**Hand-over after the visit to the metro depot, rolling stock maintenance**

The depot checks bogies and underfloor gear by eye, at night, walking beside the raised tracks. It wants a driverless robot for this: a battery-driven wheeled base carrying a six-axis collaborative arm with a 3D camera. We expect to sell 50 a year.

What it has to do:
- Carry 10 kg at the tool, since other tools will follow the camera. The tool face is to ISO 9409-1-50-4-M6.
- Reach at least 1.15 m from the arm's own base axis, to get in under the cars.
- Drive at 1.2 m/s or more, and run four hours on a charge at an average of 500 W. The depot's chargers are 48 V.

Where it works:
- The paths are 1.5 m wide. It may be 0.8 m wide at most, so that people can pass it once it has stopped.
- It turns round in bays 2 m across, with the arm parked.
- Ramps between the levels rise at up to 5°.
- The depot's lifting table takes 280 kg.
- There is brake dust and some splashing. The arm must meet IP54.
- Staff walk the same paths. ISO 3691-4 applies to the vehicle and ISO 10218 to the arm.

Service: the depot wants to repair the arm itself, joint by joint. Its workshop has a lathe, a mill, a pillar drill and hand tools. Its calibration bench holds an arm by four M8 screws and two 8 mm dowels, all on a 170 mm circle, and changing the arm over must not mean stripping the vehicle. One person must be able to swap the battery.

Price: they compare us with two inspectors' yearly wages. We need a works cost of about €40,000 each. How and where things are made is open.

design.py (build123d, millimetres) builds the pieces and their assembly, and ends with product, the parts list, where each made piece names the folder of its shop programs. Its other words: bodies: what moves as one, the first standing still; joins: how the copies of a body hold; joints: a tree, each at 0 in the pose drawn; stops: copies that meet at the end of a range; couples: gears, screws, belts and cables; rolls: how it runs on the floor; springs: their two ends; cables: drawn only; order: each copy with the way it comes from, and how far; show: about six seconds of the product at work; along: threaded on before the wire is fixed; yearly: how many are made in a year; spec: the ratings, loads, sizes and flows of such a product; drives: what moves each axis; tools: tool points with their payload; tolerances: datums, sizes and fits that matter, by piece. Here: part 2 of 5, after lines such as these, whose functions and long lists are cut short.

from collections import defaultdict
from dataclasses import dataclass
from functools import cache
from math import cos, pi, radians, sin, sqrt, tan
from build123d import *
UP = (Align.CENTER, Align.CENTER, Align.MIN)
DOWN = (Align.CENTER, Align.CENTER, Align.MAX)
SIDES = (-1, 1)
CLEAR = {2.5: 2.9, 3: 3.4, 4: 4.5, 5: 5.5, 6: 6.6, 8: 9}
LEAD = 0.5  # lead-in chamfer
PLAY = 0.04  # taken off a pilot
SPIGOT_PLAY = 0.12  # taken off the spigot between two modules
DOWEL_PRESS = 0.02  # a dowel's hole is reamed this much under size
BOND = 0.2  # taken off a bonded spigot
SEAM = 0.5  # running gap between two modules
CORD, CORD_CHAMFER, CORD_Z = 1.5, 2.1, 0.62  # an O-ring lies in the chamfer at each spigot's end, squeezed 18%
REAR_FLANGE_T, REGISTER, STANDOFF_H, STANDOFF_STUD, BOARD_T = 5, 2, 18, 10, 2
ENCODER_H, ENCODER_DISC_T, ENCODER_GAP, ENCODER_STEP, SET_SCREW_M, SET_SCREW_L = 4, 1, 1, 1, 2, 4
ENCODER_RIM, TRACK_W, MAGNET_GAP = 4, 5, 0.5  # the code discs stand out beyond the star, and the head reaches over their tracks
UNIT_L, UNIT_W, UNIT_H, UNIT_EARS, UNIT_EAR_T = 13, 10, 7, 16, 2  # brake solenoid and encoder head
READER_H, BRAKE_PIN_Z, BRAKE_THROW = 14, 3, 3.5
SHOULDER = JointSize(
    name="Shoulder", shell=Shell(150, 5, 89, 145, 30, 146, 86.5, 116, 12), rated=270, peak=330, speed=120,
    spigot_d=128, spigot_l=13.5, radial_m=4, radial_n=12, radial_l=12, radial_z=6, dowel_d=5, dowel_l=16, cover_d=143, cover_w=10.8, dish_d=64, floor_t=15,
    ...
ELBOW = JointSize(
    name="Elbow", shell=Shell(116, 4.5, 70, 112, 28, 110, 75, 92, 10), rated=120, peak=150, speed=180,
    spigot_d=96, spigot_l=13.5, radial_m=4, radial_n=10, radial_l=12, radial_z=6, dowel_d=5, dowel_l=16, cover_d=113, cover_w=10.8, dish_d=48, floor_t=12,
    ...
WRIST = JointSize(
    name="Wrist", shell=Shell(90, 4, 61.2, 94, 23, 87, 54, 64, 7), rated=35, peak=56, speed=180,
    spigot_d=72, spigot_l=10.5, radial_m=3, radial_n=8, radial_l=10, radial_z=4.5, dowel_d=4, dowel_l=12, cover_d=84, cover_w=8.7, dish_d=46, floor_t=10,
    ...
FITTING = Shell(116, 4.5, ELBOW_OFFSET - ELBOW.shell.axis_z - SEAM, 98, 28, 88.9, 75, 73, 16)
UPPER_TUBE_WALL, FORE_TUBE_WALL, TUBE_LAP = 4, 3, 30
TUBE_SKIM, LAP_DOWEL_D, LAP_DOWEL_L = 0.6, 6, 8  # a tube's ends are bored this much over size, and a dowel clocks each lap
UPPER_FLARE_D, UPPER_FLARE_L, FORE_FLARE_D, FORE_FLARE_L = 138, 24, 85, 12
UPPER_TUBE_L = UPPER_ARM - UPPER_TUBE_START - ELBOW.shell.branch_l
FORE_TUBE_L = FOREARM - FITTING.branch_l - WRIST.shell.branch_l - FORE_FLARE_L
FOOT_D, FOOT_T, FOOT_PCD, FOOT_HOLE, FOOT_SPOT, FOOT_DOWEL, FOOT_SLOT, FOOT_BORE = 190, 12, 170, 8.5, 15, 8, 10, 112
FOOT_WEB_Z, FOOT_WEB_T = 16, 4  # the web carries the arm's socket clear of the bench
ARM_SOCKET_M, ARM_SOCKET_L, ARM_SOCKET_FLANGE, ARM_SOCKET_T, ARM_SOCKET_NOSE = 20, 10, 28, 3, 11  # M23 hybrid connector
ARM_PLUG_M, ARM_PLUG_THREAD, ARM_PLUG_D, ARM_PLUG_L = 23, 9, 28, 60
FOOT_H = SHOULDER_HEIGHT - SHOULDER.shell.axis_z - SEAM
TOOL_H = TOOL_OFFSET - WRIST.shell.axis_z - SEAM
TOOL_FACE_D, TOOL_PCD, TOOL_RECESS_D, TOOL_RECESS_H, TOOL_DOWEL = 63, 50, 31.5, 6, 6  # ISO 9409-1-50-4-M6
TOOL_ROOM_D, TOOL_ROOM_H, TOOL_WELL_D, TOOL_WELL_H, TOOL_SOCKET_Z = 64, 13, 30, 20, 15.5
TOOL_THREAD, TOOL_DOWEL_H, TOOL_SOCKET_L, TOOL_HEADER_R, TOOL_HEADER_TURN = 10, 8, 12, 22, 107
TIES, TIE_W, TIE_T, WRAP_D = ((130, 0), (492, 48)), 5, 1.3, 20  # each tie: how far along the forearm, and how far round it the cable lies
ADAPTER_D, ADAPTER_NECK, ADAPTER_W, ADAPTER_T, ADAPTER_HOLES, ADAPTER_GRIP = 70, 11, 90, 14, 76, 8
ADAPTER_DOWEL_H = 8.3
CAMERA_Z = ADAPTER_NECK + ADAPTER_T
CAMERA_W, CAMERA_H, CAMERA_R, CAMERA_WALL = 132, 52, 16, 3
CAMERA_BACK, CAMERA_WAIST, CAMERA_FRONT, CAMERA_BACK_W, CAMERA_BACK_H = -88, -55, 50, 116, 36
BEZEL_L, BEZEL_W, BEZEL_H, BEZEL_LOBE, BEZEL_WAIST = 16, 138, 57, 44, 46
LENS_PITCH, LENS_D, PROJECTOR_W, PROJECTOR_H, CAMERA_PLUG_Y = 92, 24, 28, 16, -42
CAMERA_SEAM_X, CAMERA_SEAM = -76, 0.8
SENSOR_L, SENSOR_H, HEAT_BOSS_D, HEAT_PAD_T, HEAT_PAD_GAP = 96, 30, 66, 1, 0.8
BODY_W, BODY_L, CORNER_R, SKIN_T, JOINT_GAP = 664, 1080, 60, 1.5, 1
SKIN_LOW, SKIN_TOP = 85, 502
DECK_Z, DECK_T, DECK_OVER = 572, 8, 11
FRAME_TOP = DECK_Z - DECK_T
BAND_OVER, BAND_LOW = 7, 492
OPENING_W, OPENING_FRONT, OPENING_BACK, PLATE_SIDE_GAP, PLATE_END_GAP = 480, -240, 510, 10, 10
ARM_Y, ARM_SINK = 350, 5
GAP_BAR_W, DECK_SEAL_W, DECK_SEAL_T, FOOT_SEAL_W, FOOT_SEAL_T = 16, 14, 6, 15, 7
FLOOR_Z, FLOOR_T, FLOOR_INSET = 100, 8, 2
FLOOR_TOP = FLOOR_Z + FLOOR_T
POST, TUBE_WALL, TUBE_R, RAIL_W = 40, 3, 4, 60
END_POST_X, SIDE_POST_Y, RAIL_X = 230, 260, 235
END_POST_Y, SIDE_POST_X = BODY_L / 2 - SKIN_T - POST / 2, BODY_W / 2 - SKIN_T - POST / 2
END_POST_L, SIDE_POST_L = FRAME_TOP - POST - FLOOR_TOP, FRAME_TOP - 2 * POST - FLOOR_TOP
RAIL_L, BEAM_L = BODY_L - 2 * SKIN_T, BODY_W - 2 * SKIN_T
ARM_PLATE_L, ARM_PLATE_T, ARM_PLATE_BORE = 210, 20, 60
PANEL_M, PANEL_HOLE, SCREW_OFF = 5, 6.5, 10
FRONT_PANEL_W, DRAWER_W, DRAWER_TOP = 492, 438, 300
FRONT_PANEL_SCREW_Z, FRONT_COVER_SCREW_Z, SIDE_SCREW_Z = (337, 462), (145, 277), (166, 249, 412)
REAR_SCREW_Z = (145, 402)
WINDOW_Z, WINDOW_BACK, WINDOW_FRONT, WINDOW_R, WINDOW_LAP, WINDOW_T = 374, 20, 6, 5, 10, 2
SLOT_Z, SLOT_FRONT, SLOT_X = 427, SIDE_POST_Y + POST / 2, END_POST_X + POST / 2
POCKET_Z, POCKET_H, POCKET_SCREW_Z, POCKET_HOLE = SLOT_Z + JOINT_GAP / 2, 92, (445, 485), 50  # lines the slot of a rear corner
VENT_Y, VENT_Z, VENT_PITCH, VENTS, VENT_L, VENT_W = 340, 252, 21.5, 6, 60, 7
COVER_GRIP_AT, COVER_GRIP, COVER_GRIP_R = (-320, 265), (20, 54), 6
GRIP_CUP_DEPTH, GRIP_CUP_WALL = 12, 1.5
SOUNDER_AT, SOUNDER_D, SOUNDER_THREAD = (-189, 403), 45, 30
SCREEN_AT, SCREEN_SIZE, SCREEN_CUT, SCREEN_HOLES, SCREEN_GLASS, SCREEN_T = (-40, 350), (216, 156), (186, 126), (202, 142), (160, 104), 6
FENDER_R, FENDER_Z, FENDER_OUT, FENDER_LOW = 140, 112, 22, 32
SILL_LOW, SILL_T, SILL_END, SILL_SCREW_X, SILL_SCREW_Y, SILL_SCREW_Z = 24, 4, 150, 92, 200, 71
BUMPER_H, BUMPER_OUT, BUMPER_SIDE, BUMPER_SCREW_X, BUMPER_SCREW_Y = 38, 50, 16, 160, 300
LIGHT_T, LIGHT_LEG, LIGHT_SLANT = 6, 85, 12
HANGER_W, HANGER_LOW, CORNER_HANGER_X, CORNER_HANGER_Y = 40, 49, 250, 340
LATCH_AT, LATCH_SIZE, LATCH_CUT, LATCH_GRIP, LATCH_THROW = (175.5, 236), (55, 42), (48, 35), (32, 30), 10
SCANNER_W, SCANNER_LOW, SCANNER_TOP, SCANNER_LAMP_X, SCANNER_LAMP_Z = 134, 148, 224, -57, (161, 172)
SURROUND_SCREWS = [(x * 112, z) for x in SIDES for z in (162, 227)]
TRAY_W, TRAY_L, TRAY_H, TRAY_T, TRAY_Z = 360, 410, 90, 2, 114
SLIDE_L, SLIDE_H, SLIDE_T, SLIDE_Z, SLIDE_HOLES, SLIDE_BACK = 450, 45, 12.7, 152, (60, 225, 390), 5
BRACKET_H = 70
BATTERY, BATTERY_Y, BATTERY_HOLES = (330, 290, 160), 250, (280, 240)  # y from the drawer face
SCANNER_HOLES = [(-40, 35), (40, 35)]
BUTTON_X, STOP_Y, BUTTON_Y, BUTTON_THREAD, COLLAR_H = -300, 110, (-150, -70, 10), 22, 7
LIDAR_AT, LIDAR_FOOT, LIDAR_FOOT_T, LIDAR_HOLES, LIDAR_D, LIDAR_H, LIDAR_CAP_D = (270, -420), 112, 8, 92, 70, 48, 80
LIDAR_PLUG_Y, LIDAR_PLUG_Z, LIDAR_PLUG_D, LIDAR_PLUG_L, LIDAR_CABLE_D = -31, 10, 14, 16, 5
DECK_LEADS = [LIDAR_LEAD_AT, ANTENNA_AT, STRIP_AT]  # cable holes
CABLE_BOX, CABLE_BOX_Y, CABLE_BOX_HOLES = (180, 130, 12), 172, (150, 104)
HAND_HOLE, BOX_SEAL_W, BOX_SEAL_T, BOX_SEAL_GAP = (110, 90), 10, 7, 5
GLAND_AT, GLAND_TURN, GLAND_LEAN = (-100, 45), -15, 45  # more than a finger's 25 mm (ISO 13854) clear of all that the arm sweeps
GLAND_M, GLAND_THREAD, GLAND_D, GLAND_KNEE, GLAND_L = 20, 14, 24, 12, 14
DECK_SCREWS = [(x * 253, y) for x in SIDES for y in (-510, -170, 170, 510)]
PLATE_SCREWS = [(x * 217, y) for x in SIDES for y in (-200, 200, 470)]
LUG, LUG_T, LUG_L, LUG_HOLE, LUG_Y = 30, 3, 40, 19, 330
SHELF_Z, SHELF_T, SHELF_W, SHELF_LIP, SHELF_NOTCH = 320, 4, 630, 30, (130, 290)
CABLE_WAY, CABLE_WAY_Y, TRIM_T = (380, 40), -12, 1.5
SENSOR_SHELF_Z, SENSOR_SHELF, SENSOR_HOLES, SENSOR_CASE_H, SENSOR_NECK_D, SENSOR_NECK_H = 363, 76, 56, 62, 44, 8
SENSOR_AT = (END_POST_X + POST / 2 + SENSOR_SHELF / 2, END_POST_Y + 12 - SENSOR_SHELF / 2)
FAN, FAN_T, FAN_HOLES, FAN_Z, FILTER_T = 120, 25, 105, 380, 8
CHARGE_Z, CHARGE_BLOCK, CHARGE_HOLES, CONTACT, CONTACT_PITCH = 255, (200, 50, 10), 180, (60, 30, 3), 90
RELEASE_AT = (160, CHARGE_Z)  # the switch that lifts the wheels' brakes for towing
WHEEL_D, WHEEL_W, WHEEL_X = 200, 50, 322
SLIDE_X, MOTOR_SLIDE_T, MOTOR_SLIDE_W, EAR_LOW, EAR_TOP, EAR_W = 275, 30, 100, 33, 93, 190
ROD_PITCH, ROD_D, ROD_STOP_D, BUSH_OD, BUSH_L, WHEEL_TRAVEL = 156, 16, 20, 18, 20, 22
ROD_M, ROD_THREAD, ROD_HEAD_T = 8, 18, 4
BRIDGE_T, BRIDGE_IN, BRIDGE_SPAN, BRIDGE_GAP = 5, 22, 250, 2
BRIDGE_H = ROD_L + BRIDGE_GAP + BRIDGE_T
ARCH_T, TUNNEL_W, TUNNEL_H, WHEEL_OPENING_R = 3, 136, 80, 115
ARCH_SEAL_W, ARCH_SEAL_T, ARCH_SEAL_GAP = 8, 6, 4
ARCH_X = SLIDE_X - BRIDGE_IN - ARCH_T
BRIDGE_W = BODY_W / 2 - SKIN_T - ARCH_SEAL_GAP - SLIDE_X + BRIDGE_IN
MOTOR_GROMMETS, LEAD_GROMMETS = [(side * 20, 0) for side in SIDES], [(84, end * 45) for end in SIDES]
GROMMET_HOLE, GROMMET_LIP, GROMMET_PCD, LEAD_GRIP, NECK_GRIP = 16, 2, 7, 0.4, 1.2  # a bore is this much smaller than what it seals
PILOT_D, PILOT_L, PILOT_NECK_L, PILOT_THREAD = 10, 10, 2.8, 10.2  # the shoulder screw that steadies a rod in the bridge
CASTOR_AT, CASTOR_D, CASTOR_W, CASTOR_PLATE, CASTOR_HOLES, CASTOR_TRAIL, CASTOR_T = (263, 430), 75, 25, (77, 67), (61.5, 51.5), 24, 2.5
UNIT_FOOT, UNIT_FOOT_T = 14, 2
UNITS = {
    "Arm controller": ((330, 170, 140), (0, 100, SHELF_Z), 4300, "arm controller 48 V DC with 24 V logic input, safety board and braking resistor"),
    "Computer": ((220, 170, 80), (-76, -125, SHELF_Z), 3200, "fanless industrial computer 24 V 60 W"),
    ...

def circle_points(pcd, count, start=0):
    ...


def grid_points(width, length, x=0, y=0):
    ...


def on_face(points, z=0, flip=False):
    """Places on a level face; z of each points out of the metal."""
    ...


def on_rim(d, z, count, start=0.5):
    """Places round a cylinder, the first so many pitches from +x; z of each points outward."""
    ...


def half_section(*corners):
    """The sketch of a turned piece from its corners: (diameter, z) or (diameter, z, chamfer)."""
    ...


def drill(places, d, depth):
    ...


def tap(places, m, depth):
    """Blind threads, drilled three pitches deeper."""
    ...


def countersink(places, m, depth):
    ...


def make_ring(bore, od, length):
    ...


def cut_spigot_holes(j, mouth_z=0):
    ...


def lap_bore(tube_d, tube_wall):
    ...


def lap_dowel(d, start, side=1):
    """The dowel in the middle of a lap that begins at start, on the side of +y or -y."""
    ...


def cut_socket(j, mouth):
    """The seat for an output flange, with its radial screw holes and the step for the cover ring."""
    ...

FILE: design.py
def eared_block(height):
    """A small unit on two screws; it faces -y."""
    with BuildPart() as block:
        Box(UNIT_W, UNIT_L, height, align=UP)
        with BuildSketch():
            SlotCenterToCenter(UNIT_EARS, 6)
            with GridLocations(UNIT_EARS, 0, 2, 1):
                Circle(CLEAR[2.5] / 2, mode=Mode.SUBTRACT)
        extrude(amount=UNIT_EAR_T)
    return block.part


@cache
def make_brake_solenoid():
    with BuildPart() as solenoid:
        add(eared_block(UNIT_H))
        drill([Pos(0, -UNIT_L / 2, BRAKE_PIN_Z) * Rot(90, 0, 0)], 3.1, 11)
    return solenoid.part


@cache
def make_brake_pin():
    """Drawn pulled in, as with the power on; its spring throws it into the star."""
    with BuildPart() as pin:
        with Locations(Pos(0, 11 - UNIT_L / 2, BRAKE_PIN_Z) * Rot(90, 0, 0)):
            Cylinder(1.5, 11.4, align=UP)
    return pin.part


@cache
def make_encoder_head():
    """A fork round the optical motor disc; the back of its upper jaw reads the magnetic output disc. One head serves all three sizes."""
    disc = WRIST.code_z - WRIST.deck_z
    rim = WRIST.code_d / 2 - WRIST.unit_r
    jaw_low, jaw_top = disc + ENCODER_DISC_T + ENCODER_GAP, disc + ENCODER_H + ENCODER_GAP - MAGNET_GAP
    with BuildPart() as head:
        add(eared_block(disc - ENCODER_GAP))
        with BuildSketch(Plane.YZ):
            with Locations((rim + ENCODER_GAP, 0)):
                Rectangle(UNIT_L / 2 - rim - ENCODER_GAP, READER_H, align=Align.MIN)
            with Locations((rim - TRACK_W, jaw_low)):
                Rectangle(TRACK_W + ENCODER_GAP, jaw_top - jaw_low, align=Align.MIN)
        extrude(amount=UNIT_W / 2, both=True)
    return head.part


@cache
def make_standoff():
    with BuildPart() as post:
        with BuildSketch():
            RegularPolygon(2.75, 6, major_radius=False)
        extrude(amount=STANDOFF_H)
        Cylinder(1.5, STANDOFF_STUD, align=DOWN)
        drill([Pos(0, 0, STANDOFF_H)], 3, 8)
    return post.part


# ================================================================ Arm: foot, tubes and tool flange
@cache
def make_foot():
    j, web_top, hole = SHOULDER, FOOT_WEB_Z + FOOT_WEB_T, ARM_SOCKET_M + 0.5
    with BuildPart() as foot:
        revolve(half_section((FOOT_BORE, 0, LEAD), (FOOT_D, 0, LEAD), (FOOT_D, FOOT_T), (FOOT_D - 26, FOOT_T + 4), (j.shell.od, FOOT_T + 10),
                             (j.shell.od - 2, FOOT_H - j.cover_w), (j.shell.od - 2, FOOT_H), (FOOT_BORE, FOOT_H), (FOOT_BORE, web_top),
                             (hole, web_top, LEAD), (hole, FOOT_WEB_Z, LEAD), (FOOT_BORE, FOOT_WEB_Z)), Axis.Z)
        cut_socket(j, Pos(0, 0, FOOT_H))
        drill(on_face(FOOT_BOLTS + FOOT_DOWELS, FOOT_T + 12), FOOT_SPOT, 12)
        drill(on_face(FOOT_BOLTS, FOOT_T), FOOT_HOLE, FOOT_T)
        drill(on_face(FOOT_DOWELS[:1], FOOT_T), FOOT_DOWEL, FOOT_T)
        with BuildSketch():
            with Locations(FOOT_DOWELS[1]):
                SlotOverall(FOOT_SLOT, FOOT_DOWEL, rotation=90)
        extrude(amount=FOOT_T, mode=Mode.SUBTRACT)
    return foot.part


FOOT_BOLTS, FOOT_DOWELS = circle_points(FOOT_PCD, 4, 45), circle_points(FOOT_PCD, 2, 90)
TOOL_BOLTS, TOOL_PIN = circle_points(TOOL_PCD, 4, 45), circle_points(TOOL_PCD, 1)


def tube_flange(j, flare_d, flare_l, tube_d, tube_wall):
    """Joins a link's tube to a housing's socket; z = 0 is the socket's mouth."""
    seat, top = lap_bore(tube_d, tube_wall) - BOND, flare_l + TUBE_LAP
    bore = min(j.spigot_d - 24, round(seat) - 10)
    waist = tube_d + (flare_d - tube_d) / 4
    with BuildPart() as flange:
        revolve(half_section((bore, -j.spigot_l, LEAD), (j.spigot_d - SPIGOT_PLAY, -j.spigot_l, CORD_CHAMFER), (j.spigot_d - SPIGOT_PLAY, SEAM), (flare_d, SEAM), (flare_d, 6),
                             (waist, (flare_l + 4) / 2), (tube_d, flare_l), (seat, flare_l), (seat, top, 1), (bore, top)), Axis.Z)
        drill([Pos(0, 0, top)], round(seat) - 7, top - 6)
        cut_spigot_holes(j)
        drill([lap_dowel(tube_d, flare_l)], LAP_DOWEL_D - DOWEL_PRESS, tube_d / 2)
    return flange.part


@cache
def make_upper_arm_flange():
    return tube_flange(SHOULDER, UPPER_FLARE_D, UPPER_FLARE_L, ELBOW.shell.branch_d, UPPER_TUBE_WALL)


@cache
def make_forearm_flange():
    return tube_flange(WRIST, FORE_FLARE_D, FORE_FLARE_L, FITTING.branch_d, FORE_TUBE_WALL)


def tube_dowels(od, length):
    return [lap_dowel(od, start) for start in (0, length - TUBE_LAP)]


def link_tube(od, wall, length):
    bore, seat, depth = od - 2 * wall, lap_bore(od, wall), TUBE_LAP + 1
    with BuildPart() as tube:
        revolve(half_section((seat, 0, LEAD), (od, 0), (od, length), (seat, length, LEAD), (seat, length - depth), (bore, length - depth), (bore, depth),
                             (seat, depth)), Axis.Z)
        drill(tube_dowels(od + 1, length), LAP_DOWEL_D, od / 2)
    return tube.part


@cache
def make_upper_arm_tube():
    return link_tube(ELBOW.shell.branch_d, UPPER_TUBE_WALL, UPPER_TUBE_L)


@cache
def make_forearm_tube():
    return link_tube(FITTING.branch_d, FORE_TUBE_WALL, FORE_TUBE_L)


TOOL_SOCKET = Pos(-WRIST.shell.od / 2, 0, TOOL_SOCKET_Z) * Rot(0, -90, 0)


@cache
def make_tool_flange():
    od, step = WRIST.shell.od, TOOL_H - TOOL_RECESS_H
    with BuildPart() as flange:
        revolve(half_section((0, TOOL_WELL_H), (TOOL_WELL_D, TOOL_WELL_H), (TOOL_WELL_D, TOOL_ROOM_H), (TOOL_ROOM_D, TOOL_ROOM_H), (TOOL_ROOM_D, 0),
                             (od, 0), (od, step, 1.5), (TOOL_FACE_D, step),
                             (TOOL_FACE_D, TOOL_H, LEAD), (TOOL_RECESS_D, TOOL_H, LEAD), (TOOL_RECESS_D, step), (0, step)), Axis.Z)
        cut_socket(WRIST, Rot(180, 0, 0))
        tap(on_face(TOOL_BOLTS, TOOL_H), 6, TOOL_THREAD)
        drill(on_face(TOOL_PIN, TOOL_H), TOOL_DOWEL, TOOL_DOWEL_H)  # H7, to ISO 9409-1
        drill(on_face(TOOL_PIN, TOOL_H), TOOL_DOWEL - 0.2, TOOL_DOWEL_H + 1)
        drill([TOOL_SOCKET], 8, TOOL_SOCKET_L + 2)  # M8 x 1
        drill([TOOL_SOCKET], 7, od / 2)
    return flange.part


@cache
def make_panel_socket(thread, length, head_d, head_l):
    """A round connector: its thread points down, its head up."""
    with BuildPart() as socket:
        revolve(half_section((0, -length), (thread, -length, LEAD), (thread, 0), (head_d, 0), (head_d, head_l, 1), (0, head_l)), Axis.Z)
    return socket.part


@cache
def make_arm_socket():
    """Its thread for the panel nut points down, that for the plug up. Pins and key are left out"""
    with BuildPart() as socket:
        add(make_panel_socket(ARM_SOCKET_M, ARM_SOCKET_L, ARM_SOCKET_FLANGE, ARM_SOCKET_T))
        Cylinder(ARM_PLUG_M / 2, ARM_SOCKET_T + ARM_SOCKET_NOSE, align=UP)
        chamfer(socket.edges().sort_by(Axis.Z)[-1], LEAD)
    return socket.part


@cache
def make_arm_plug():
    with BuildPart() as plug:
        revolve(half_section((0, 0), (ARM_PLUG_M, 0), (ARM_PLUG_M, -ARM_PLUG_THREAD), (ARM_PLUG_D, -ARM_PLUG_THREAD, 1), (ARM_PLUG_D, 12, 1),
                             (ARM_PLUG_M, 12), (ARM_PLUG_M, ARM_PLUG_L, 3), (0, ARM_PLUG_L)), Axis.Z)
    return plug.part


@cache
def make_cable_tie():
    """Round the forearm and the camera's cable, which lies on +x."""
    r = FITTING.branch_d / 2
    with BuildPart() as tie:
        with BuildSketch():
            for grow, mode in ((TIE_T, Mode.ADD), (0, Mode.SUBTRACT)):
                lean = (r - WRAP_D / 2) / (r + WRAP_D / 2 + 1)
                side = Vector(lean, (1 - lean ** 2) ** 0.5)
                a, b = side * (r + grow), Vector(r + WRAP_D / 2 + 1, 0) + side * (WRAP_D / 2 + grow)
                with BuildLine():
                    ThreePointArc(a, (-r - grow, 0), (a.X, -a.Y))
                    ThreePointArc(b, (r + WRAP_D + 1 + grow, 0), (b.X, -b.Y))
                    Line(a, b)
                    Line((a.X, -a.Y), (b.X, -b.Y))
                make_face(mode=mode)
            with Locations((-r - 3.5, 0)):
                Rectangle(6, 8)
        extrude(amount=TIE_W)
    return tie.part


# ================================================================ Camera head
CAMERA_SCREWS = grid_points(ADAPTER_HOLES, ADAPTER_HOLES)
SENSOR_Z = (CAMERA_H - SENSOR_H) / 2
HEAT_BOSS_Z = CAMERA_Z + SENSOR_Z - HEAT_PAD_GAP
BEZEL_SCREWS = [Pos(CAMERA_FRONT + 6, side * 23, CAMERA_H / 2) * Rot(0, 90, 0) for side in SIDES]
CAMERA_PLUG = Pos(CAMERA_BACK, CAMERA_PLUG_Y, CAMERA_H / 2) * Rot(0, -90, 0)


@cache
def make_camera_adapter():
    with BuildPart() as adapter:
        revolve(half_section((0, -4), (TOOL_RECESS_D - PLAY, -4, LEAD), (TOOL_RECESS_D - PLAY, 0), (ADAPTER_D, 0), (ADAPTER_D, ADAPTER_NECK),
                             (0, ADAPTER_NECK)), Axis.Z)
        with BuildSketch(Plane.XY.offset(ADAPTER_NECK)):
            RectangleRounded(ADAPTER_W, ADAPTER_W, 6)
        extrude(amount=ADAPTER_T)
        Cylinder(HEAT_BOSS_D / 2, HEAT_BOSS_Z, align=UP)  # takes the sensor's heat out of the nylon case
        drill(on_face(TOOL_BOLTS, CAMERA_Z), CLEAR[6], CAMERA_Z)
        drill(on_face(TOOL_BOLTS, HEAT_BOSS_Z), 11, HEAT_BOSS_Z - ADAPTER_GRIP)
        drill(on_face(TOOL_PIN, flip=True), TOOL_DOWEL + 0.1, ADAPTER_DOWEL_H)
        drill(on_face(CAMERA_SCREWS, CAMERA_Z), CLEAR[4], ADAPTER_T)
    return adapter.part


@cache
def make_thermal_pad():
    with BuildPart() as pad:
        Cylinder(HEAT_BOSS_D / 2 - 1, HEAT_PAD_T, align=UP)
    return pad.part


def camera_section(x):
    return Plane((x, 0, CAMERA_H / 2), (0, 1, 0), (1, 0, 0))


def camera_body(inset):
    """Straight in front, drawn in toward the plug."""
    middle = (CAMERA_BACK + CAMERA_WAIST) / 2
    rows = [(CAMERA_BACK + inset, CAMERA_BACK_W, CAMERA_BACK_H), (middle, CAMERA_W - 4, CAMERA_H - 4), (CAMERA_WAIST, CAMERA_W, CAMERA_H)]
    with BuildPart() as body:
        for x, w, h in rows:
            with BuildSketch(camera_section(x)):
                RectangleRounded(w - 2 * inset, h - 2 * inset, CAMERA_R - inset)
        loft()
        extrude(body.faces().sort_by(Axis.X)[-1], CAMERA_FRONT - CAMERA_WAIST)
    return body.part


@cache
def make_camera_case():
    with BuildPart() as case:
        add(camera_body(0))
        with Locations(camera_section(CAMERA_SEAM_X)):  # the seam round its tail
            Box(CAMERA_W, CAMERA_H, CAMERA_SEAM, mode=Mode.SUBTRACT)
        add(camera_body(CAMERA_SEAM))
        add(camera_body(CAMERA_WALL), mode=Mode.SUBTRACT)
        with Locations(*on_face(CAMERA_SCREWS, 1)):  # bosses under the sensor
            Cylinder(6, SENSOR_Z - 1, align=UP)
        drill(on_face(CAMERA_SCREWS, SENSOR_Z), CLEAR[4], SENSOR_Z)
        drill([Pos(0, 0, CAMERA_WALL)], HEAT_BOSS_D + 0.6, CAMERA_WALL)
        drill([CAMERA_PLUG], 12.3, CAMERA_WALL)
    return case.part


@cache
def make_camera_bezel():
    """Two lobes round the lenses, with the projector's window in the waist between them."""
    face = camera_section(CAMERA_FRONT + BEZEL_L)
    with BuildPart() as bezel:
        with BuildSketch(camera_section(CAMERA_FRONT)) as outline:
            Rectangle(BEZEL_W - BEZEL_LOBE, BEZEL_WAIST)
            with GridLocations(BEZEL_W - BEZEL_LOBE, 0, 2, 1):
                RectangleRounded(BEZEL_LOBE, BEZEL_H, CAMERA_R)
            fillet([v for v in outline.vertices() if abs(abs(v.Y) - BEZEL_WAIST / 2) < 0.01], 25)
        extrude(amount=BEZEL_L)
        fillet(bezel.faces().sort_by(Axis.X)[-1].edges(), 4)
        with BuildSketch(camera_section(CAMERA_FRONT)):
            RectangleRounded(CAMERA_W, CAMERA_H, CAMERA_R)
        extrude(amount=CAMERA_WALL)
        with BuildSketch(face):
            RectangleRounded(PROJECTOR_W + 0.6, PROJECTOR_H + 0.6, 3)
            with GridLocations(LENS_PITCH, 0, 2, 1):
                Circle(LENS_D / 2 + 0.3)
        extrude(amount=-BEZEL_L, mode=Mode.SUBTRACT)
        with Locations(face), GridLocations(LENS_PITCH, 0, 2, 1):
            Cone(LENS_D / 2, LENS_D / 2 + 4, 4, align=DOWN, mode=Mode.SUBTRACT)
        drill(BEZEL_SCREWS, CLEAR[3], BEZEL_L)
        with Locations(*BEZEL_SCREWS):
            Cylinder(3.2, BEZEL_L, align=UP, mode=Mode.SUBTRACT)
    return bezel.part


@cache
def make_stereo_sensor():
    """A bought stereo module with two lenses and a pattern projector."""
    with BuildPart() as sensor:
        with BuildSketch(camera_section(CAMERA_FRONT)):
            RectangleRounded(LENS_PITCH + LENS_D + 2, SENSOR_H, 8)
        extrude(amount=-SENSOR_L)
        with BuildSketch(camera_section(CAMERA_FRONT)):
            RectangleRounded(PROJECTOR_W, PROJECTOR_H, 3)
            with GridLocations(LENS_PITCH, 0, 2, 1):
                Circle(LENS_D / 2)
        extrude(amount=BEZEL_L - 4)
        drill(on_face(CAMERA_SCREWS, SENSOR_Z, flip=True), 4, 8)
        drill(BEZEL_SCREWS, 3, 14)
    return sensor.part


# ================================================================ Base: welded frame
def front_face(x, z, out=0):
    """A place on the front skin; its x runs to the right, its y up and its z outward."""
    return Pos(x, -BODY_L / 2 - out, z) * Rot(90, 0, 0)


def rear_face(x, z, out=0):
    return Rot(0, 0, 180) * front_face(-x, z, out)


def side_face(side, y, z, out=0):
    return Pos(side * (BODY_W / 2 + out), y, z) * Rot(0, 0, 90 * side) * Rot(90, 0, 0)


def unit_holes(name):
    (width, length, _), (x, y, _) = UNITS[name][:2]
    return grid_points(width + UNIT_FOOT, length - 30, x, y) if length > 150 else [(x + side * (width + UNIT_FOOT) / 2, y) for side in SIDES]


def unit_holes_at(z):
    return [point for name, unit in UNITS.items() if unit[1][2] == z for point in unit_holes(name)]


CASTORS = grid_points(2 * CASTOR_AT[0], 2 * CASTOR_AT[1])
CASTOR_BOLTS = [point for x, y in CASTORS for point in grid_points(*CASTOR_HOLES[::-1], x, y)]
RODS = grid_points(2 * SLIDE_X, ROD_PITCH)
REAR_SCANNER = Rot(0, 0, 180) * Pos(0, SKIN_T - BODY_L / 2, FLOOR_TOP - TRAY_T)
REAR_SCANNER_HOLES = [(x, REAR_SCANNER.position.Y - y) for x, y in SCANNER_HOLES]


@cache
def make_floor_plate():
    with BuildPart() as plate:
        with BuildSketch():
            RectangleRounded(BODY_W - 2 * FLOOR_INSET, BODY_L - 2 * FLOOR_INSET, CORNER_R - FLOOR_INSET)
            with GridLocations(BODY_W, 0, 2, 1):  # room for the wheels and the gearmotors
                RectangleRounded(BODY_W - 2 * WHEEL_X + WHEEL_W + 8, WHEEL_D + 20, 8, mode=Mode.SUBTRACT)
                RectangleRounded(BODY_W - 100, MOTOR_SLIDE_W + 20, 8, mode=Mode.SUBTRACT)
        extrude(amount=FLOOR_T)
        drill(on_face(RODS, FLOOR_T), CLEAR[ROD_M], FLOOR_T)
        drill(on_face(REAR_SCANNER_HOLES, FLOOR_T), CLEAR[5], FLOOR_T)
        drill(on_face(CASTOR_BOLTS, FLOOR_T), 8, FLOOR_T)
        drill(on_face(unit_holes_at(FLOOR_TOP), FLOOR_T), 4, FLOOR_T)
    return plate.part


def rivet_nut_holes(places):
    add([at * make_rivet_nut(0) for at in places], mode=Mode.SUBTRACT)


def box_tube(width, length, holes=()):
    """Steel tube along z, with holes for rivet nuts in its wall."""
    with BuildPart() as tube:
        with BuildSketch():
            RectangleRounded(width, POST, TUBE_R)
            RectangleRounded(width - 2 * TUBE_WALL, POST - 2 * TUBE_WALL, TUBE_R - TUBE_WALL, mode=Mode.SUBTRACT)
        extrude(amount=length)
        if holes:
            rivet_nut_holes(holes)
    return tube.part


def tube_wall(points):
    return [Pos(x, -POST / 2, z) * Rot(90, 0, 0) for x, z in points]


FRONT_POST_NUTS = tube_wall((0, z - FLOOR_TOP) for z in FRONT_COVER_SCREW_Z + FRONT_PANEL_SCREW_Z)
REAR_POST_NUTS = tube_wall((side * SCREW_OFF, z - FLOOR_TOP) for side in SIDES for z in REAR_SCREW_Z)
REAR_POST_THREADS = [at for z in POCKET_SCREW_Z for at in on_rim(POST, z - FLOOR_TOP, 2, 0)]  # in both flanks, so that one post serves either side
SIDE_POST_NUTS = tube_wall((side * SCREW_OFF, z - FLOOR_TOP) for side in SIDES for z in SIDE_SCREW_Z)
# One rail serves both sides, turned end for end
RAIL_NUTS = tube_wall(sorted({(abs(x) - RAIL_X, RAIL_L / 2 + (y if x > 0 else -y)) for x, y in DECK_SCREWS + PLATE_SCREWS}))


@cache
def make_front_post():
    return box_tube(POST, END_POST_L, FRONT_POST_NUTS)


@cache
def make_rear_post():
    with BuildPart() as post:
        add(box_tube(POST, END_POST_L, REAR_POST_NUTS))
        drill(REAR_POST_THREADS, 4, TUBE_WALL)
    return post.part


@cache
def make_side_post():
    return box_tube(POST, SIDE_POST_L, SIDE_POST_NUTS)


@cache
def make_cross_beam():
    return box_tube(POST, BEAM_L)


@cache
def make_top_rail():
    return box_tube(RAIL_W, RAIL_L, RAIL_NUTS)


@cache
def make_arm_plate():
    with BuildPart() as plate:
        with BuildSketch():
            RectangleRounded(2 * RAIL_X - RAIL_W, ARM_PLATE_L, 3)
            Circle(ARM_PLATE_BORE / 2, mode=Mode.SUBTRACT)
        extrude(amount=ARM_PLATE_T)
        drill(on_face(FOOT_BOLTS, ARM_PLATE_T), 8, ARM_PLATE_T)
        drill(on_face(FOOT_DOWELS, ARM_PLATE_T), FOOT_DOWEL - DOWEL_PRESS, ARM_PLATE_T)
    return plate.part


def channel(width, height, thickness, length):
    """Sheet bent to a U with an inside radius of its thickness: its back lies on z = 0, its length runs along y."""
    with BuildPart() as bent:
        with BuildSketch(Plane.XZ):
            with Locations((0, height)):
                RectangleRounded(width, 2 * height, 2 * thickness)
                RectangleRounded(width - 2 * thickness, 2 * (height - thickness), thickness, mode=Mode.SUBTRACT)
            Rectangle(width, 2 * height, mode=Mode.INTERSECT)
        extrude(amount=length / 2, both=True)
    return bent.part


@cache
def make_shelf():
    with BuildPart() as shelf:
        add(Rot(180, 0, 90) * channel(2 * SIDE_POST_Y - POST, SHELF_LIP, SHELF_T, SHELF_W))
        with BuildSketch():
            with GridLocations(SHELF_W, 0, 2, 1):
                RectangleRounded(*SHELF_NOTCH, 10)
            with Locations((0, CABLE_WAY_Y)):
                SlotOverall(*CABLE_WAY)
        extrude(amount=-SHELF_T, mode=Mode.SUBTRACT)
        drill(on_face(unit_holes_at(SHELF_Z)), 4, SHELF_T)
    return shelf.part


@cache
def make_edge_grommet():
    with BuildPart() as trim:
        with BuildSketch():
            SlotOverall(*(size + 2 * TRIM_T for size in CABLE_WAY))
        extrude(amount=SHELF_T / 2 + TRIM_T, both=True)
        with BuildSketch():
            Rectangle(SHELF_W, SHELF_W)
            SlotOverall(*CABLE_WAY, mode=Mode.SUBTRACT)
        extrude(amount=SHELF_T / 2, both=True, mode=Mode.SUBTRACT)
        with BuildSketch():
            SlotOverall(*(size - 2 * TRIM_T for size in CABLE_WAY))
        extrude(amount=SHELF_T, both=True, mode=Mode.SUBTRACT)
    return trim.part


BRIDGE_HOLES = on_face(circle_points(ROD_PITCH, 2), flip=True)


@cache
def make_spring_bridge():
    """It steadies the guide rods, and is the wheel's arch."""
    with BuildPart() as bridge:
        add(Pos(0, BRIDGE_IN - BRIDGE_W / 2, 0) * channel(BRIDGE_SPAN, BRIDGE_H, BRIDGE_T, BRIDGE_W))
        drill(BRIDGE_HOLES, PILOT_D + 0.2, BRIDGE_T)
    return bridge.part


def arch_outline(width, height, radius):
    """An upright outline with two round top corners."""
    with BuildSketch() as outline:
        Rectangle(width, height, align=(Align.CENTER, Align.MIN))
        fillet(outline.vertices().group_by(Axis.Y)[-1], radius)
    return outline.sketch


def bridge_outline(grow):
    return arch_outline(BRIDGE_SPAN + 2 * grow, BRIDGE_H + grow, 2 * BRIDGE_T + grow)


@cache
def make_arch_wall():
    """It stands out beyond bridge and tunnel, for a fillet weld on each."""
    with BuildPart() as wall:
        extrude(bridge_outline(ARCH_T), ARCH_T)
        extrude(arch_outline(TUNNEL_W - 2 * ARCH_T, TUNNEL_H - ARCH_T, ARCH_T), ARCH_T, mode=Mode.SUBTRACT)
    return wall.part


@cache
def make_motor_tunnel():
    with BuildPart() as tunnel:
        add(Rot(180, 0, 90) * channel(TUNNEL_W, TUNNEL_H, ARCH_T, 2 * ARCH_X))
        drill(on_face(MOTOR_GROMMETS + LEAD_GROMMETS), GROMMET_HOLE, ARCH_T)
    return tunnel.part


@cache
def make_arch_seal():
    """Sponge strip on a side panel, squeezed by a third on the bridge's edge; drawn as thick as it is cut."""
    with BuildPart() as seal:
        extrude(bridge_outline((ARCH_SEAL_W - BRIDGE_T) / 2), ARCH_SEAL_T)
        extrude(bridge_outline(-(ARCH_SEAL_W + BRIDGE_T) / 2), ARCH_SEAL_T, mode=Mode.SUBTRACT)
    return seal.part


def grommet_bores(count):
    return circle_points(GROMMET_PCD if count > 1 else 0, count)


@cache
def make_grommet(hole, sheet, d, count=1, grip=LEAD_GRIP):
    """A sealing grommet; the sheet's top face lies on z = 0."""
    od, low = hole + 3 * GROMMET_LIP, -sheet - GROMMET_LIP
    with BuildPart() as grommet:
        revolve(half_section((0, low), (od, low, 1), (od, -sheet), (hole, -sheet), (hole, 0), (od, 0), (od, GROMMET_LIP, 1), (0, GROMMET_LIP)), Axis.Z)
        drill(on_face(grommet_bores(count), GROMMET_LIP), d - grip, GROMMET_LIP - low)
    return grommet.part


@cache
def make_lidar_grommet():
    """It is pushed through the thick deck until its bead springs out; its mouth is flared for the lead's bend."""
    bore, hole, od, low = LIDAR_CABLE_D - LEAD_GRIP, GROMMET_HOLE, GROMMET_HOLE + 3 * GROMMET_LIP, -DECK_T - 3
    with BuildPart() as grommet:
        revolve(half_section((bore, low), (hole - 1, low), (hole + 1.6, -DECK_T), (hole, -DECK_T), (hole, 0), (od, 0), (od, GROMMET_LIP, 1),
                             (hole - 1, GROMMET_LIP), (bore, 1 - DECK_T)), Axis.Z)
    return grommet.part

@cache
def make_gap_bar():
    """Backs the deck's seal between the rails."""
    with BuildPart() as bar:
        Box(2 * RAIL_X - RAIL_W, GAP_BAR_W, FLOOR_T, align=UP)
    return bar.part


SLIDE_BRACKET_HOLES = [(at - SLIDE_L / 2, SLIDE_Z - FLOOR_TOP) for at in SLIDE_HOLES]
SENSOR_THREADS = circle_points(SENSOR_HOLES, 2, 135)
HANGER_THREAD = [(0, SILL_SCREW_Z - HANGER_LOW)]


def upright_plate(width, height, thickness, holes, d):
    with BuildPart() as plate:
        with BuildSketch():
            RectangleRounded(width, height, 2, align=(Align.CENTER, Align.MIN))
        extrude(amount=thickness)
        drill(on_face(holes, thickness), d, thickness)
    return plate.part


@cache
def make_slide_bracket():
    return upright_plate(SLIDE_L, BRACKET_H, BRIDGE_T, SLIDE_BRACKET_HOLES, CLEAR[4])


@cache
def make_sill_hanger():
    return upright_plate(HANGER_W, FLOOR_Z - HANGER_LOW, FLOOR_T, HANGER_THREAD, PANEL_M)


@cache
def make_sensor_shelf():
    with BuildPart() as shelf:
        with BuildSketch() as plan:
            Rectangle(SENSOR_SHELF, SENSOR_SHELF)
            fillet(plan.vertices().sort_by_distance((SENSOR_SHELF, SENSOR_SHELF))[0], CORNER_R - 10)
        extrude(amount=SHELF_T)
        drill(on_face(SENSOR_THREADS, SHELF_T), CLEAR[4], SHELF_T)
    return shelf.part


# ================================================================ Base: skin
def body_wall(out, thickness, low, top):
    """A wall all round the body, whose outer face stands out from the skin by out."""
    with BuildPart() as wall:
        with BuildSketch(Plane.XY.offset(low)):
            for grow, mode in ((out, Mode.ADD), (out - thickness, Mode.SUBTRACT)):
                RectangleRounded(BODY_W + 2 * grow, BODY_L + 2 * grow, CORNER_R + grow, mode=mode)
        extrude(amount=top - low)
    return wall.part


def corner_block(x, y, z, mode):
    """All that lies to the right of x, further from the middle than y, and above z."""
    with Locations((x, y, z)):
        Box(BODY_L, BODY_L, DECK_Z, align=(Align.MIN, Align.MIN if y > 0 else Align.MAX, Align.MIN), mode=mode)


def front_cover_screws(side):
    return [front_face(side * END_POST_X, z) for z in FRONT_COVER_SCREW_Z] + [side_face(side, -SIDE_POST_Y - SCREW_OFF, z) for z in SIDE_SCREW_Z]


def rear_cover_screws(side):
    return [rear_face(side * (END_POST_X + SCREW_OFF), z) for z in REAR_SCREW_Z] + [side_face(side, SIDE_POST_Y + SCREW_OFF, z) for z in SIDE_SCREW_Z]


def window_opening():
    with BuildPart() as opening:
        with Locations((BODY_W / 2 - CORNER_R - WINDOW_FRONT, CORNER_R + WINDOW_BACK - BODY_L / 2, WINDOW_Z)):
            Box(BODY_W, BODY_W, DECK_Z, align=(Align.MIN, Align.MAX, Align.MIN))
        fillet(opening.edges().group_by(Axis.Z)[0], WINDOW_R)
    return opening.part


@cache
def make_front_right_cover():
    with BuildPart() as cover:
        add(body_wall(0, SKIN_T, SKIN_LOW, SKIN_TOP))
        corner_block(DRAWER_W / 2 + JOINT_GAP, -SIDE_POST_Y - JOINT_GAP, 0, Mode.INTERSECT)
        with Locations((0, -BODY_L / 2, DRAWER_TOP - JOINT_GAP)):
            Box(FRONT_PANEL_W + 2 * JOINT_GAP, POST, DECK_Z, align=UP, mode=Mode.SUBTRACT)
        add(window_opening(), mode=Mode.SUBTRACT)
        with BuildSketch(Plane(side_face(1, *COVER_GRIP_AT))):
            RectangleRounded(*COVER_GRIP, COVER_GRIP_R)
        extrude(amount=-SKIN_T, mode=Mode.SUBTRACT)
        drill(front_cover_screws(1), PANEL_HOLE, SKIN_T)
    return cover.part


@cache
def make_grip_cup():
    """A recessed pull that snaps into a front cover's grip hole, and closes it."""
    with BuildPart() as cup:
        for grow, depth, mode in ((GRIP_CUP_WALL, 0, Mode.ADD), (-0.1, GRIP_CUP_DEPTH, Mode.ADD), (-GRIP_CUP_WALL, GRIP_CUP_DEPTH - GRIP_CUP_WALL, Mode.SUBTRACT)):
            with BuildSketch(Plane.XY.offset(1)):
                RectangleRounded(*(size + 2 * grow for size in COVER_GRIP), COVER_GRIP_R + grow)
            extrude(amount=-1 - depth, mode=mode)
        with BuildSketch(Plane.XZ):  # its two barbs
            half = COVER_GRIP[0] / 2
            Polygon((half - 0.5, -SKIN_T), (half - 0.5, -7), (half + 0.4, -SKIN_T), align=None)
            mirror(about=Plane.YZ)
        extrude(amount=8, both=True)
    return cup.part


@cache
def make_rear_right_cover():
    with BuildPart() as cover:
        add(body_wall(0, SKIN_T, SKIN_LOW, SKIN_TOP))
        corner_block(END_POST_X + JOINT_GAP, SIDE_POST_Y + JOINT_GAP, 0, Mode.INTERSECT)
        corner_block(SLOT_X - 2 * JOINT_GAP, SLOT_FRONT - 2 * JOINT_GAP, SLOT_Z, Mode.SUBTRACT)
        with BuildSketch(Plane(side_face(1, VENT_Y, VENT_Z))):
            with GridLocations(0, VENT_PITCH, 1, VENTS):
                SlotOverall(VENT_L, VENT_W)
        extrude(amount=-SKIN_T, mode=Mode.SUBTRACT)
        drill(rear_cover_screws(1), PANEL_HOLE, SKIN_T)
    return cover.part


def pocket_screws(side):
    return [side_face(side, END_POST_Y, z, SLOT_X + SKIN_T - BODY_W / 2) for z in POCKET_SCREW_Z]


@cache
def make_right_scanner_pocket():
    """It shuts the slot off from the bay, and sheds water over the cover's edge. The sealant round its front wall is left out"""
    corner, relief = Pos(SLOT_X, SLOT_FRONT, POCKET_Z), 2 * SKIN_T + JOINT_GAP / 2
    with BuildPart() as pocket:
        add(corner * Pos(0, relief + BODY_W / 2, POCKET_H / 2) * Rot(0, 90, 0) * channel(POCKET_H, BODY_W, SKIN_T, BODY_W))  # floor, inner wall and roof
        add(corner * Pos(relief + BODY_W / 2, BODY_W / 2, 0) * Rot(0, 0, 90) * channel(BODY_W, POCKET_H, SKIN_T, BODY_W))  # front wall
        with BuildSketch():
            RectangleRounded(BODY_W, BODY_L, CORNER_R)
        extrude(amount=DECK_Z, mode=Mode.INTERSECT)
        drill(on_face([SENSOR_AT], POCKET_Z + SKIN_T), POCKET_HOLE, SKIN_T)
        drill(pocket_screws(1), CLEAR[4], SKIN_T)
    return pocket.part


def left_hand(right):
    with BuildPart() as left:
        mirror(right, about=Plane.YZ)
    return left.part


@cache
def make_front_left_cover():
    return left_hand(make_front_right_cover())


@cache
def make_rear_left_cover():
    return left_hand(make_rear_right_cover())


@cache
def make_left_scanner_pocket():
    return left_hand(make_right_scanner_pocket())


def corner_strip(radius, thickness, legs, low, top):
    """A quarter round with two straight legs, about the middle of a corner."""
    with BuildPart() as strip:
        with BuildSketch(Plane.XY.offset(low)):
            with Locations((-BODY_W / 2, -BODY_W / 2)):
                RectangleRounded(BODY_W + 2 * radius, BODY_W + 2 * radius, radius)
                RectangleRounded(BODY_W + 2 * (radius - thickness), BODY_W + 2 * (radius - thickness), radius - thickness, mode=Mode.SUBTRACT)
            with Locations((-legs[0], -legs[1])):
                Rectangle(BODY_W, BODY_W, align=Align.MIN, mode=Mode.INTERSECT)
        extrude(amount=top - low)
    return strip.part


WINDOW_H = SKIN_TOP - WINDOW_Z + WINDOW_LAP
LIGHT_H = SKIN_LOW - JOINT_GAP - SILL_LOW - BUMPER_H


@cache
def make_corner_window():
    return corner_strip(CORNER_R - SKIN_T, WINDOW_T, (WINDOW_BACK + WINDOW_LAP, WINDOW_FRONT + WINDOW_LAP), -WINDOW_H / 2, WINDOW_H / 2)


@cache
def make_corner_light():
    """A translucent cap over an LED strip, with slanted ends."""
    with BuildPart() as light:
        add(corner_strip(CORNER_R + LIGHT_T, LIGHT_T, (LIGHT_LEG, LIGHT_LEG), 0, LIGHT_H))
        chamfer([e for e in light.edges().group_by(Axis.Z)[-1] if Vector(max(e.center().X, 0), max(e.center().Y, 0)).length > CORNER_R + LIGHT_T - 1], 3)
        for plane in (Plane.XZ, Plane.YZ):
            with BuildSketch(plane):
                Polygon((-LIGHT_LEG, 0), (LIGHT_SLANT - LIGHT_LEG, LIGHT_H), (-LIGHT_LEG, LIGHT_H), align=None)
            extrude(amount=2 * CORNER_R, both=True, mode=Mode.SUBTRACT)
        add(corner_strip(CORNER_R + 4, 4, (LIGHT_LEG - 16, LIGHT_LEG - 16), 5, LIGHT_H - 5), mode=Mode.SUBTRACT)
    return light.part


@cache
def make_led_strip():
    return corner_strip(CORNER_R + 2.5, 2.5, (LIGHT_LEG - 20, LIGHT_LEG - 20), 6, LIGHT_H - 6)


def panel(width, low, top, holes=()):
    """A flat panel as seen from outside: y is the height above the floor, and its outer face lies on z = 0."""
    with BuildPart() as sheet:
        with BuildSketch():
            with Locations((0, (low + top) / 2)):
                RectangleRounded(width, top - low, 2)
        extrude(amount=-SKIN_T)
        if holes:
            drill(on_face(holes), PANEL_HOLE, SKIN_T)
    return sheet.part


FRONT_PANEL_HOLES = [(side * END_POST_X, z) for side in SIDES for z in FRONT_PANEL_SCREW_Z]
REAR_PANEL_HOLES = [(side * (END_POST_X - SCREW_OFF), z) for side in SIDES for z in REAR_SCREW_Z]
SIDE_PANEL_HOLES = [(side * (SIDE_POST_Y - SCREW_OFF), z) for side in SIDES for z in SIDE_SCREW_Z]
SCREEN_SCREWS = grid_points(*SCREEN_HOLES, -SCREEN_AT[0], SCREEN_AT[1])
FAN_SCREWS = grid_points(FAN_HOLES, FAN_HOLES, 0, FAN_Z)
CHARGE_SCREWS = [(side * CHARGE_HOLES / 2, CHARGE_Z) for side in SIDES]


@cache
def make_front_panel():
    with BuildPart() as front:
        add(panel(FRONT_PANEL_W - JOINT_GAP, DRAWER_TOP + JOINT_GAP, SKIN_TOP, FRONT_PANEL_HOLES))
        drill(on_face([SOUNDER_AT]), SOUNDER_THREAD + 0.5, SKIN_T)
    return front.part


@cache
def make_rear_panel():
    with BuildPart() as rear:
        add(panel(2 * END_POST_X - JOINT_GAP, SKIN_LOW, SKIN_TOP, REAR_PANEL_HOLES))
        drill(on_face(FAN_SCREWS + CHARGE_SCREWS), CLEAR[4], SKIN_T)
        drill(on_face([RELEASE_AT]), BUTTON_THREAD + 0.3, SKIN_T)  # IEC 60947-5-1
        with BuildSketch():
            with Locations((0, FAN_Z)), GridLocations(0, 11, 1, 8):
                SlotOverall(90, VENT_W)
            with Locations((0, CHARGE_Z)):
                Circle(12)
            with Locations((0, (SCANNER_LOW + SCANNER_TOP) / 2 + REAR_SCANNER.position.Z - TRAY_Z)):
                RectangleRounded(SCANNER_W + 2, SCANNER_TOP - SCANNER_LOW + 2, 2)
        extrude(amount=-SKIN_T, mode=Mode.SUBTRACT)
    return rear.part


@cache
def make_right_panel():
    with BuildPart() as side:
        add(panel(2 * SIDE_POST_Y - JOINT_GAP, SKIN_LOW, SKIN_TOP, SIDE_PANEL_HOLES))
        extrude(arch(WHEEL_OPENING_R), -SKIN_T, mode=Mode.SUBTRACT)
    return side.part


@cache
def make_left_panel():
    with BuildPart() as side:
        add(make_right_panel())
        with BuildSketch():
            with Locations((-SCREEN_AT[0], SCREEN_AT[1])):
                RectangleRounded(SCREEN_CUT[0] + 1, SCREEN_CUT[1] + 1, 1)
        extrude(amount=-SKIN_T, mode=Mode.SUBTRACT)
        drill(on_face(SCREEN_SCREWS), CLEAR[3], SKIN_T)
    return side.part


def arch(radius):
    with BuildSketch() as outline:
        with BuildLine():
            ThreePointArc((radius, FENDER_Z), (0, FENDER_Z + radius), (-radius, FENDER_Z))
            Polyline((-radius, FENDER_Z), (-radius, FENDER_LOW), (radius, FENDER_LOW), (radius, FENDER_Z))
        make_face()
    return outline.sketch


@cache
def make_fender_rim():
    with BuildPart() as rim:
        extrude(arch(FENDER_R), FENDER_OUT - SKIN_T)
        extrude(arch(FENDER_R - SKIN_T), FENDER_OUT, mode=Mode.SUBTRACT)
    return rim.part


@cache
def make_fender_face():
    with BuildPart() as face:
        extrude(arch(FENDER_R), -SKIN_T)
    return face.part


@cache
def make_deck_band():
    """One half of the band; the halves are butt welded at the middle of each side and dressed."""
    with BuildPart() as half:
        add(body_wall(BAND_OVER, SKIN_T, BAND_LOW, FRAME_TOP))
        split(bisect_by=Plane.XZ, keep=Keep.TOP)
    return half.part


@cache
def make_band_lug():
    with BuildPart() as lug:
        with BuildSketch():
            Rectangle(LUG, LUG_T, align=Align.MIN)
            Rectangle(LUG_T, LUG, align=Align.MIN)
        extrude(amount=LUG_L / 2, both=True)
        rivet_nut_holes([LUG_NUT])
    return lug.part


LUG_NUT = Pos(LUG_HOLE, 0, 0) * Rot(90, 0, 0)
LUGS = [at * Rot(0, 90, 0) * Rot(180, 0, 0) for at in
        [face(0, FRAME_TOP, BAND_OVER - SKIN_T) for face in (front_face, rear_face)]
        + [side_face(side, end * LUG_Y, FRAME_TOP, BAND_OVER - SKIN_T) for side in SIDES for end in SIDES]]
LUG_SCREWS = [tuple((at * LUG_NUT).position)[:2] for at in LUGS]
SILL_SCREWS = [at for side in SIDES for at in (front_face(side * SILL_SCREW_X, SILL_SCREW_Z), side_face(side, -SILL_SCREW_Y, SILL_SCREW_Z))]
# A hanger stands behind each screw of a sill, and one more backs it on each side of a corner
HANGERS = SILL_SCREWS + [at for side in SIDES for at in (front_face(side * CORNER_HANGER_X, SILL_SCREW_Z), side_face(side, -CORNER_HANGER_Y, SILL_SCREW_Z))]
BUMPER_Z = SILL_LOW + BUMPER_H / 2
BUMPER_SCREWS = [at for side in SIDES for at in (front_face(side * BUMPER_SCREW_X, BUMPER_Z), side_face(side, -BUMPER_SCREW_Y, BUMPER_Z))]
SILL_LEADS = [front_face(0, BUMPER_Z)] + [front_face(side * 215, SILL_LOW + BUMPER_H + LIGHT_H / 2) for side in SIDES]


@cache
def make_sill():
    with BuildPart() as sill:
        add(body_wall(0, SILL_T, SILL_LOW, SKIN_LOW - JOINT_GAP))
        split(bisect_by=Plane.XZ.offset(SILL_END), keep=Keep.TOP)
        drill(SILL_SCREWS + SILL_LEADS, PANEL_HOLE, SILL_T)
        drill(BUMPER_SCREWS, CLEAR[5], SILL_T)
    return sill.part


@cache
def make_bumper():
    """A foam safety bumper with two lobes, bought moulded to the sill. Ahead and astern it leads all that is rigid by 22 mm;
    the flanks, where the fenders stand beyond it, lie behind the fields of the rear corner scanners."""
    lobe = BUMPER_H / 2
    with BuildPart() as roll:
        with BuildSketch():
            RectangleRounded(BODY_W + 2 * BUMPER_SIDE, BODY_L + 2 * BUMPER_OUT, CORNER_R + BUMPER_OUT)
        extrude(amount=lobe)
        fillet(roll.edges().filter_by(Axis.Z, reverse=True), 0.4 * lobe)
    with BuildPart() as bumper:
        with Locations((0, 0, SILL_LOW), (0, 0, BUMPER_Z)):
            add(roll.part)
        with BuildSketch():
            RectangleRounded(BODY_W, BODY_L, CORNER_R)
        extrude(amount=SKIN_LOW, mode=Mode.SUBTRACT)
        split(bisect_by=Plane.XZ.offset(SILL_END), keep=Keep.TOP)
        drill([at * Rot(180, 0, 0) for at in BUMPER_SCREWS], 4, 8)
    return bumper.part


LIDAR_SCREWS = grid_points(LIDAR_HOLES, LIDAR_HOLES, *LIDAR_AT)
CABLE_BOX_SCREWS = grid_points(*CABLE_BOX_HOLES, 0, CABLE_BOX_Y)


@cache
def make_deck():
    with BuildPart() as deck:
        with BuildSketch():
            RectangleRounded(BODY_W + 2 * DECK_OVER, BODY_L + 2 * DECK_OVER, CORNER_R + DECK_OVER)
            with Locations((0, (OPENING_FRONT + OPENING_BACK) / 2)):
                RectangleRounded(OPENING_W, OPENING_BACK - OPENING_FRONT, 4, mode=Mode.SUBTRACT)
        extrude(amount=DECK_T)
        drill(on_face([(BUTTON_X, y) for y in (STOP_Y, *BUTTON_Y)], DECK_T), BUTTON_THREAD + 0.3, DECK_T)  # IEC 60947-5-1
        drill(on_face(DECK_LEADS, DECK_T), GROMMET_HOLE, DECK_T)
        drill(on_face(LIDAR_SCREWS, DECK_T), 4, DECK_T)
        countersink(on_face(DECK_SCREWS + LUG_SCREWS, DECK_T), PANEL_M, DECK_T)
    return deck.part


@cache
def make_centre_plate():
    with BuildPart() as plate:
        with BuildSketch():
            with Locations((0, (OPENING_FRONT + OPENING_BACK) / 2)):
                RectangleRounded(OPENING_W - 2 * PLATE_SIDE_GAP, OPENING_BACK - OPENING_FRONT - 2 * PLATE_END_GAP, 4)
            with Locations((0, CABLE_BOX_Y)):
                RectangleRounded(*HAND_HOLE, BOX_SEAL_W, mode=Mode.SUBTRACT)
        extrude(amount=DECK_T)
        drill([Pos(0, ARM_Y, DECK_T)], FOOT_D + 4, DECK_T)
        drill(on_face([GLAND_AT], DECK_T), GLAND_M + 0.3, DECK_T)
        drill(on_face(CABLE_BOX_SCREWS, DECK_T), 4, DECK_T)
        countersink(on_face(PLATE_SCREWS, DECK_T), PANEL_M, DECK_T)
    return plate.part


@cache
def make_deck_seal():
    """Sponge strip, pressed into the gap round the centre plate; drawn as wide as it is cut."""
    with BuildPart() as seal:
        with BuildSketch():
            for grow, radius, mode in ((DECK_SEAL_W, 6, Mode.ADD), (-DECK_SEAL_W, 2, Mode.SUBTRACT)):
                RectangleRounded(OPENING_W - PLATE_SIDE_GAP + grow, OPENING_BACK - OPENING_FRONT - PLATE_END_GAP + grow, radius, mode=mode)
        extrude(amount=DECK_SEAL_T)
    return seal.part


def make_foot_seal():  # squeezed between arm plate and centre plate
    return make_ring(FOOT_D, FOOT_D + 2 * FOOT_SEAL_W, FOOT_SEAL_T)


def hand_hole_rim():
    with BuildSketch() as rim:
        RectangleRounded(*(size + 2 * BOX_SEAL_W for size in HAND_HOLE), 2 * BOX_SEAL_W)
        RectangleRounded(*HAND_HOLE, BOX_SEAL_W, mode=Mode.SUBTRACT)
    return rim.sketch


@cache
def make_cable_box_seal():  # drawn as thick as it is cut
    with BuildPart() as seal:
        extrude(hand_hole_rim(), BOX_SEAL_T)
    return seal.part


@cache
def make_cable_box():
    """The flat cover over the hand hole, through which the leads at the arm controller are reached."""
    width, length, height = CABLE_BOX
    screws = on_face(grid_points(*CABLE_BOX_HOLES), height)
    with BuildPart() as box:
        with BuildSketch():
            RectangleRounded(width, length, 5)
        extrude(amount=height)
        chamfer(box.edges().group_by(Axis.Z)[-1], 1)
        Box(width - 6, length - 6, height - 3, align=UP, mode=Mode.SUBTRACT)
        extrude(Pos(0, 0, BOX_SEAL_GAP) * hand_hole_rim(), height - BOX_SEAL_GAP)  # the rib that squeezes the seal
        with Locations(*screws):
            Cylinder(7, height, align=DOWN)
        drill(screws, CLEAR[4], height)
        drill(screws, 8, height - 5)
    return box.part


GLAND_MOUTH = Pos(0, 0, GLAND_KNEE) * Rot(GLAND_LEAN, 0, 0) * Pos(0, 0, GLAND_L)


@cache
def make_conduit_gland():
    """An elbow that leans toward -y. Its bore and sealing washer are left out"""
    with BuildPart() as gland:
        add(make_panel_socket(GLAND_M, GLAND_THREAD, GLAND_D + 2, 5))
        Cylinder(GLAND_M / 2 - 1, GLAND_KNEE, align=UP)
        with Locations((0, 0, GLAND_KNEE)):
            Sphere(GLAND_M / 2)
        with Locations(GLAND_MOUTH):
            Cylinder(GLAND_D / 2, 8, align=DOWN)
    return gland.part


# ================================================================ Base: battery drawer
@cache
def make_drawer_face():
    with BuildPart() as face:
        add(panel(DRAWER_W - JOINT_GAP, SKIN_LOW + JOINT_GAP, DRAWER_TOP - JOINT_GAP))
        with BuildSketch():
            with Locations((0, LATCH_AT[1])), GridLocations(2 * LATCH_AT[0], 0, 2, 1):
                RectangleRounded(LATCH_CUT[0] + 0.4, LATCH_CUT[1] + 0.4, 0.5)
            with Locations((0, (SCANNER_LOW + SCANNER_TOP) / 2)):
                RectangleRounded(SCANNER_W + 2, SCANNER_TOP - SCANNER_LOW + 2, 2)
        extrude(amount=-SKIN_T, mode=Mode.SUBTRACT)
        drill(on_face(SURROUND_SCREWS), 4, SKIN_T)
    return face.part


BATTERY_SCREWS = grid_points(*BATTERY_HOLES, 0, BATTERY_Y)


@cache
def make_battery_tray():
    with BuildPart() as tray:
        add(Pos(0, TRAY_L / 2, 0) * channel(TRAY_W, TRAY_H, TRAY_T, TRAY_L))
        drill(on_face(BATTERY_SCREWS + SCANNER_HOLES, TRAY_T), CLEAR[5], TRAY_T)
        drill([Pos(TRAY_W / 2, SLIDE_BACK + y, SLIDE_Z - TRAY_Z) * Rot(0, 90, 0) for y in SLIDE_HOLES], CLEAR[4], TRAY_W)
    return tray.part
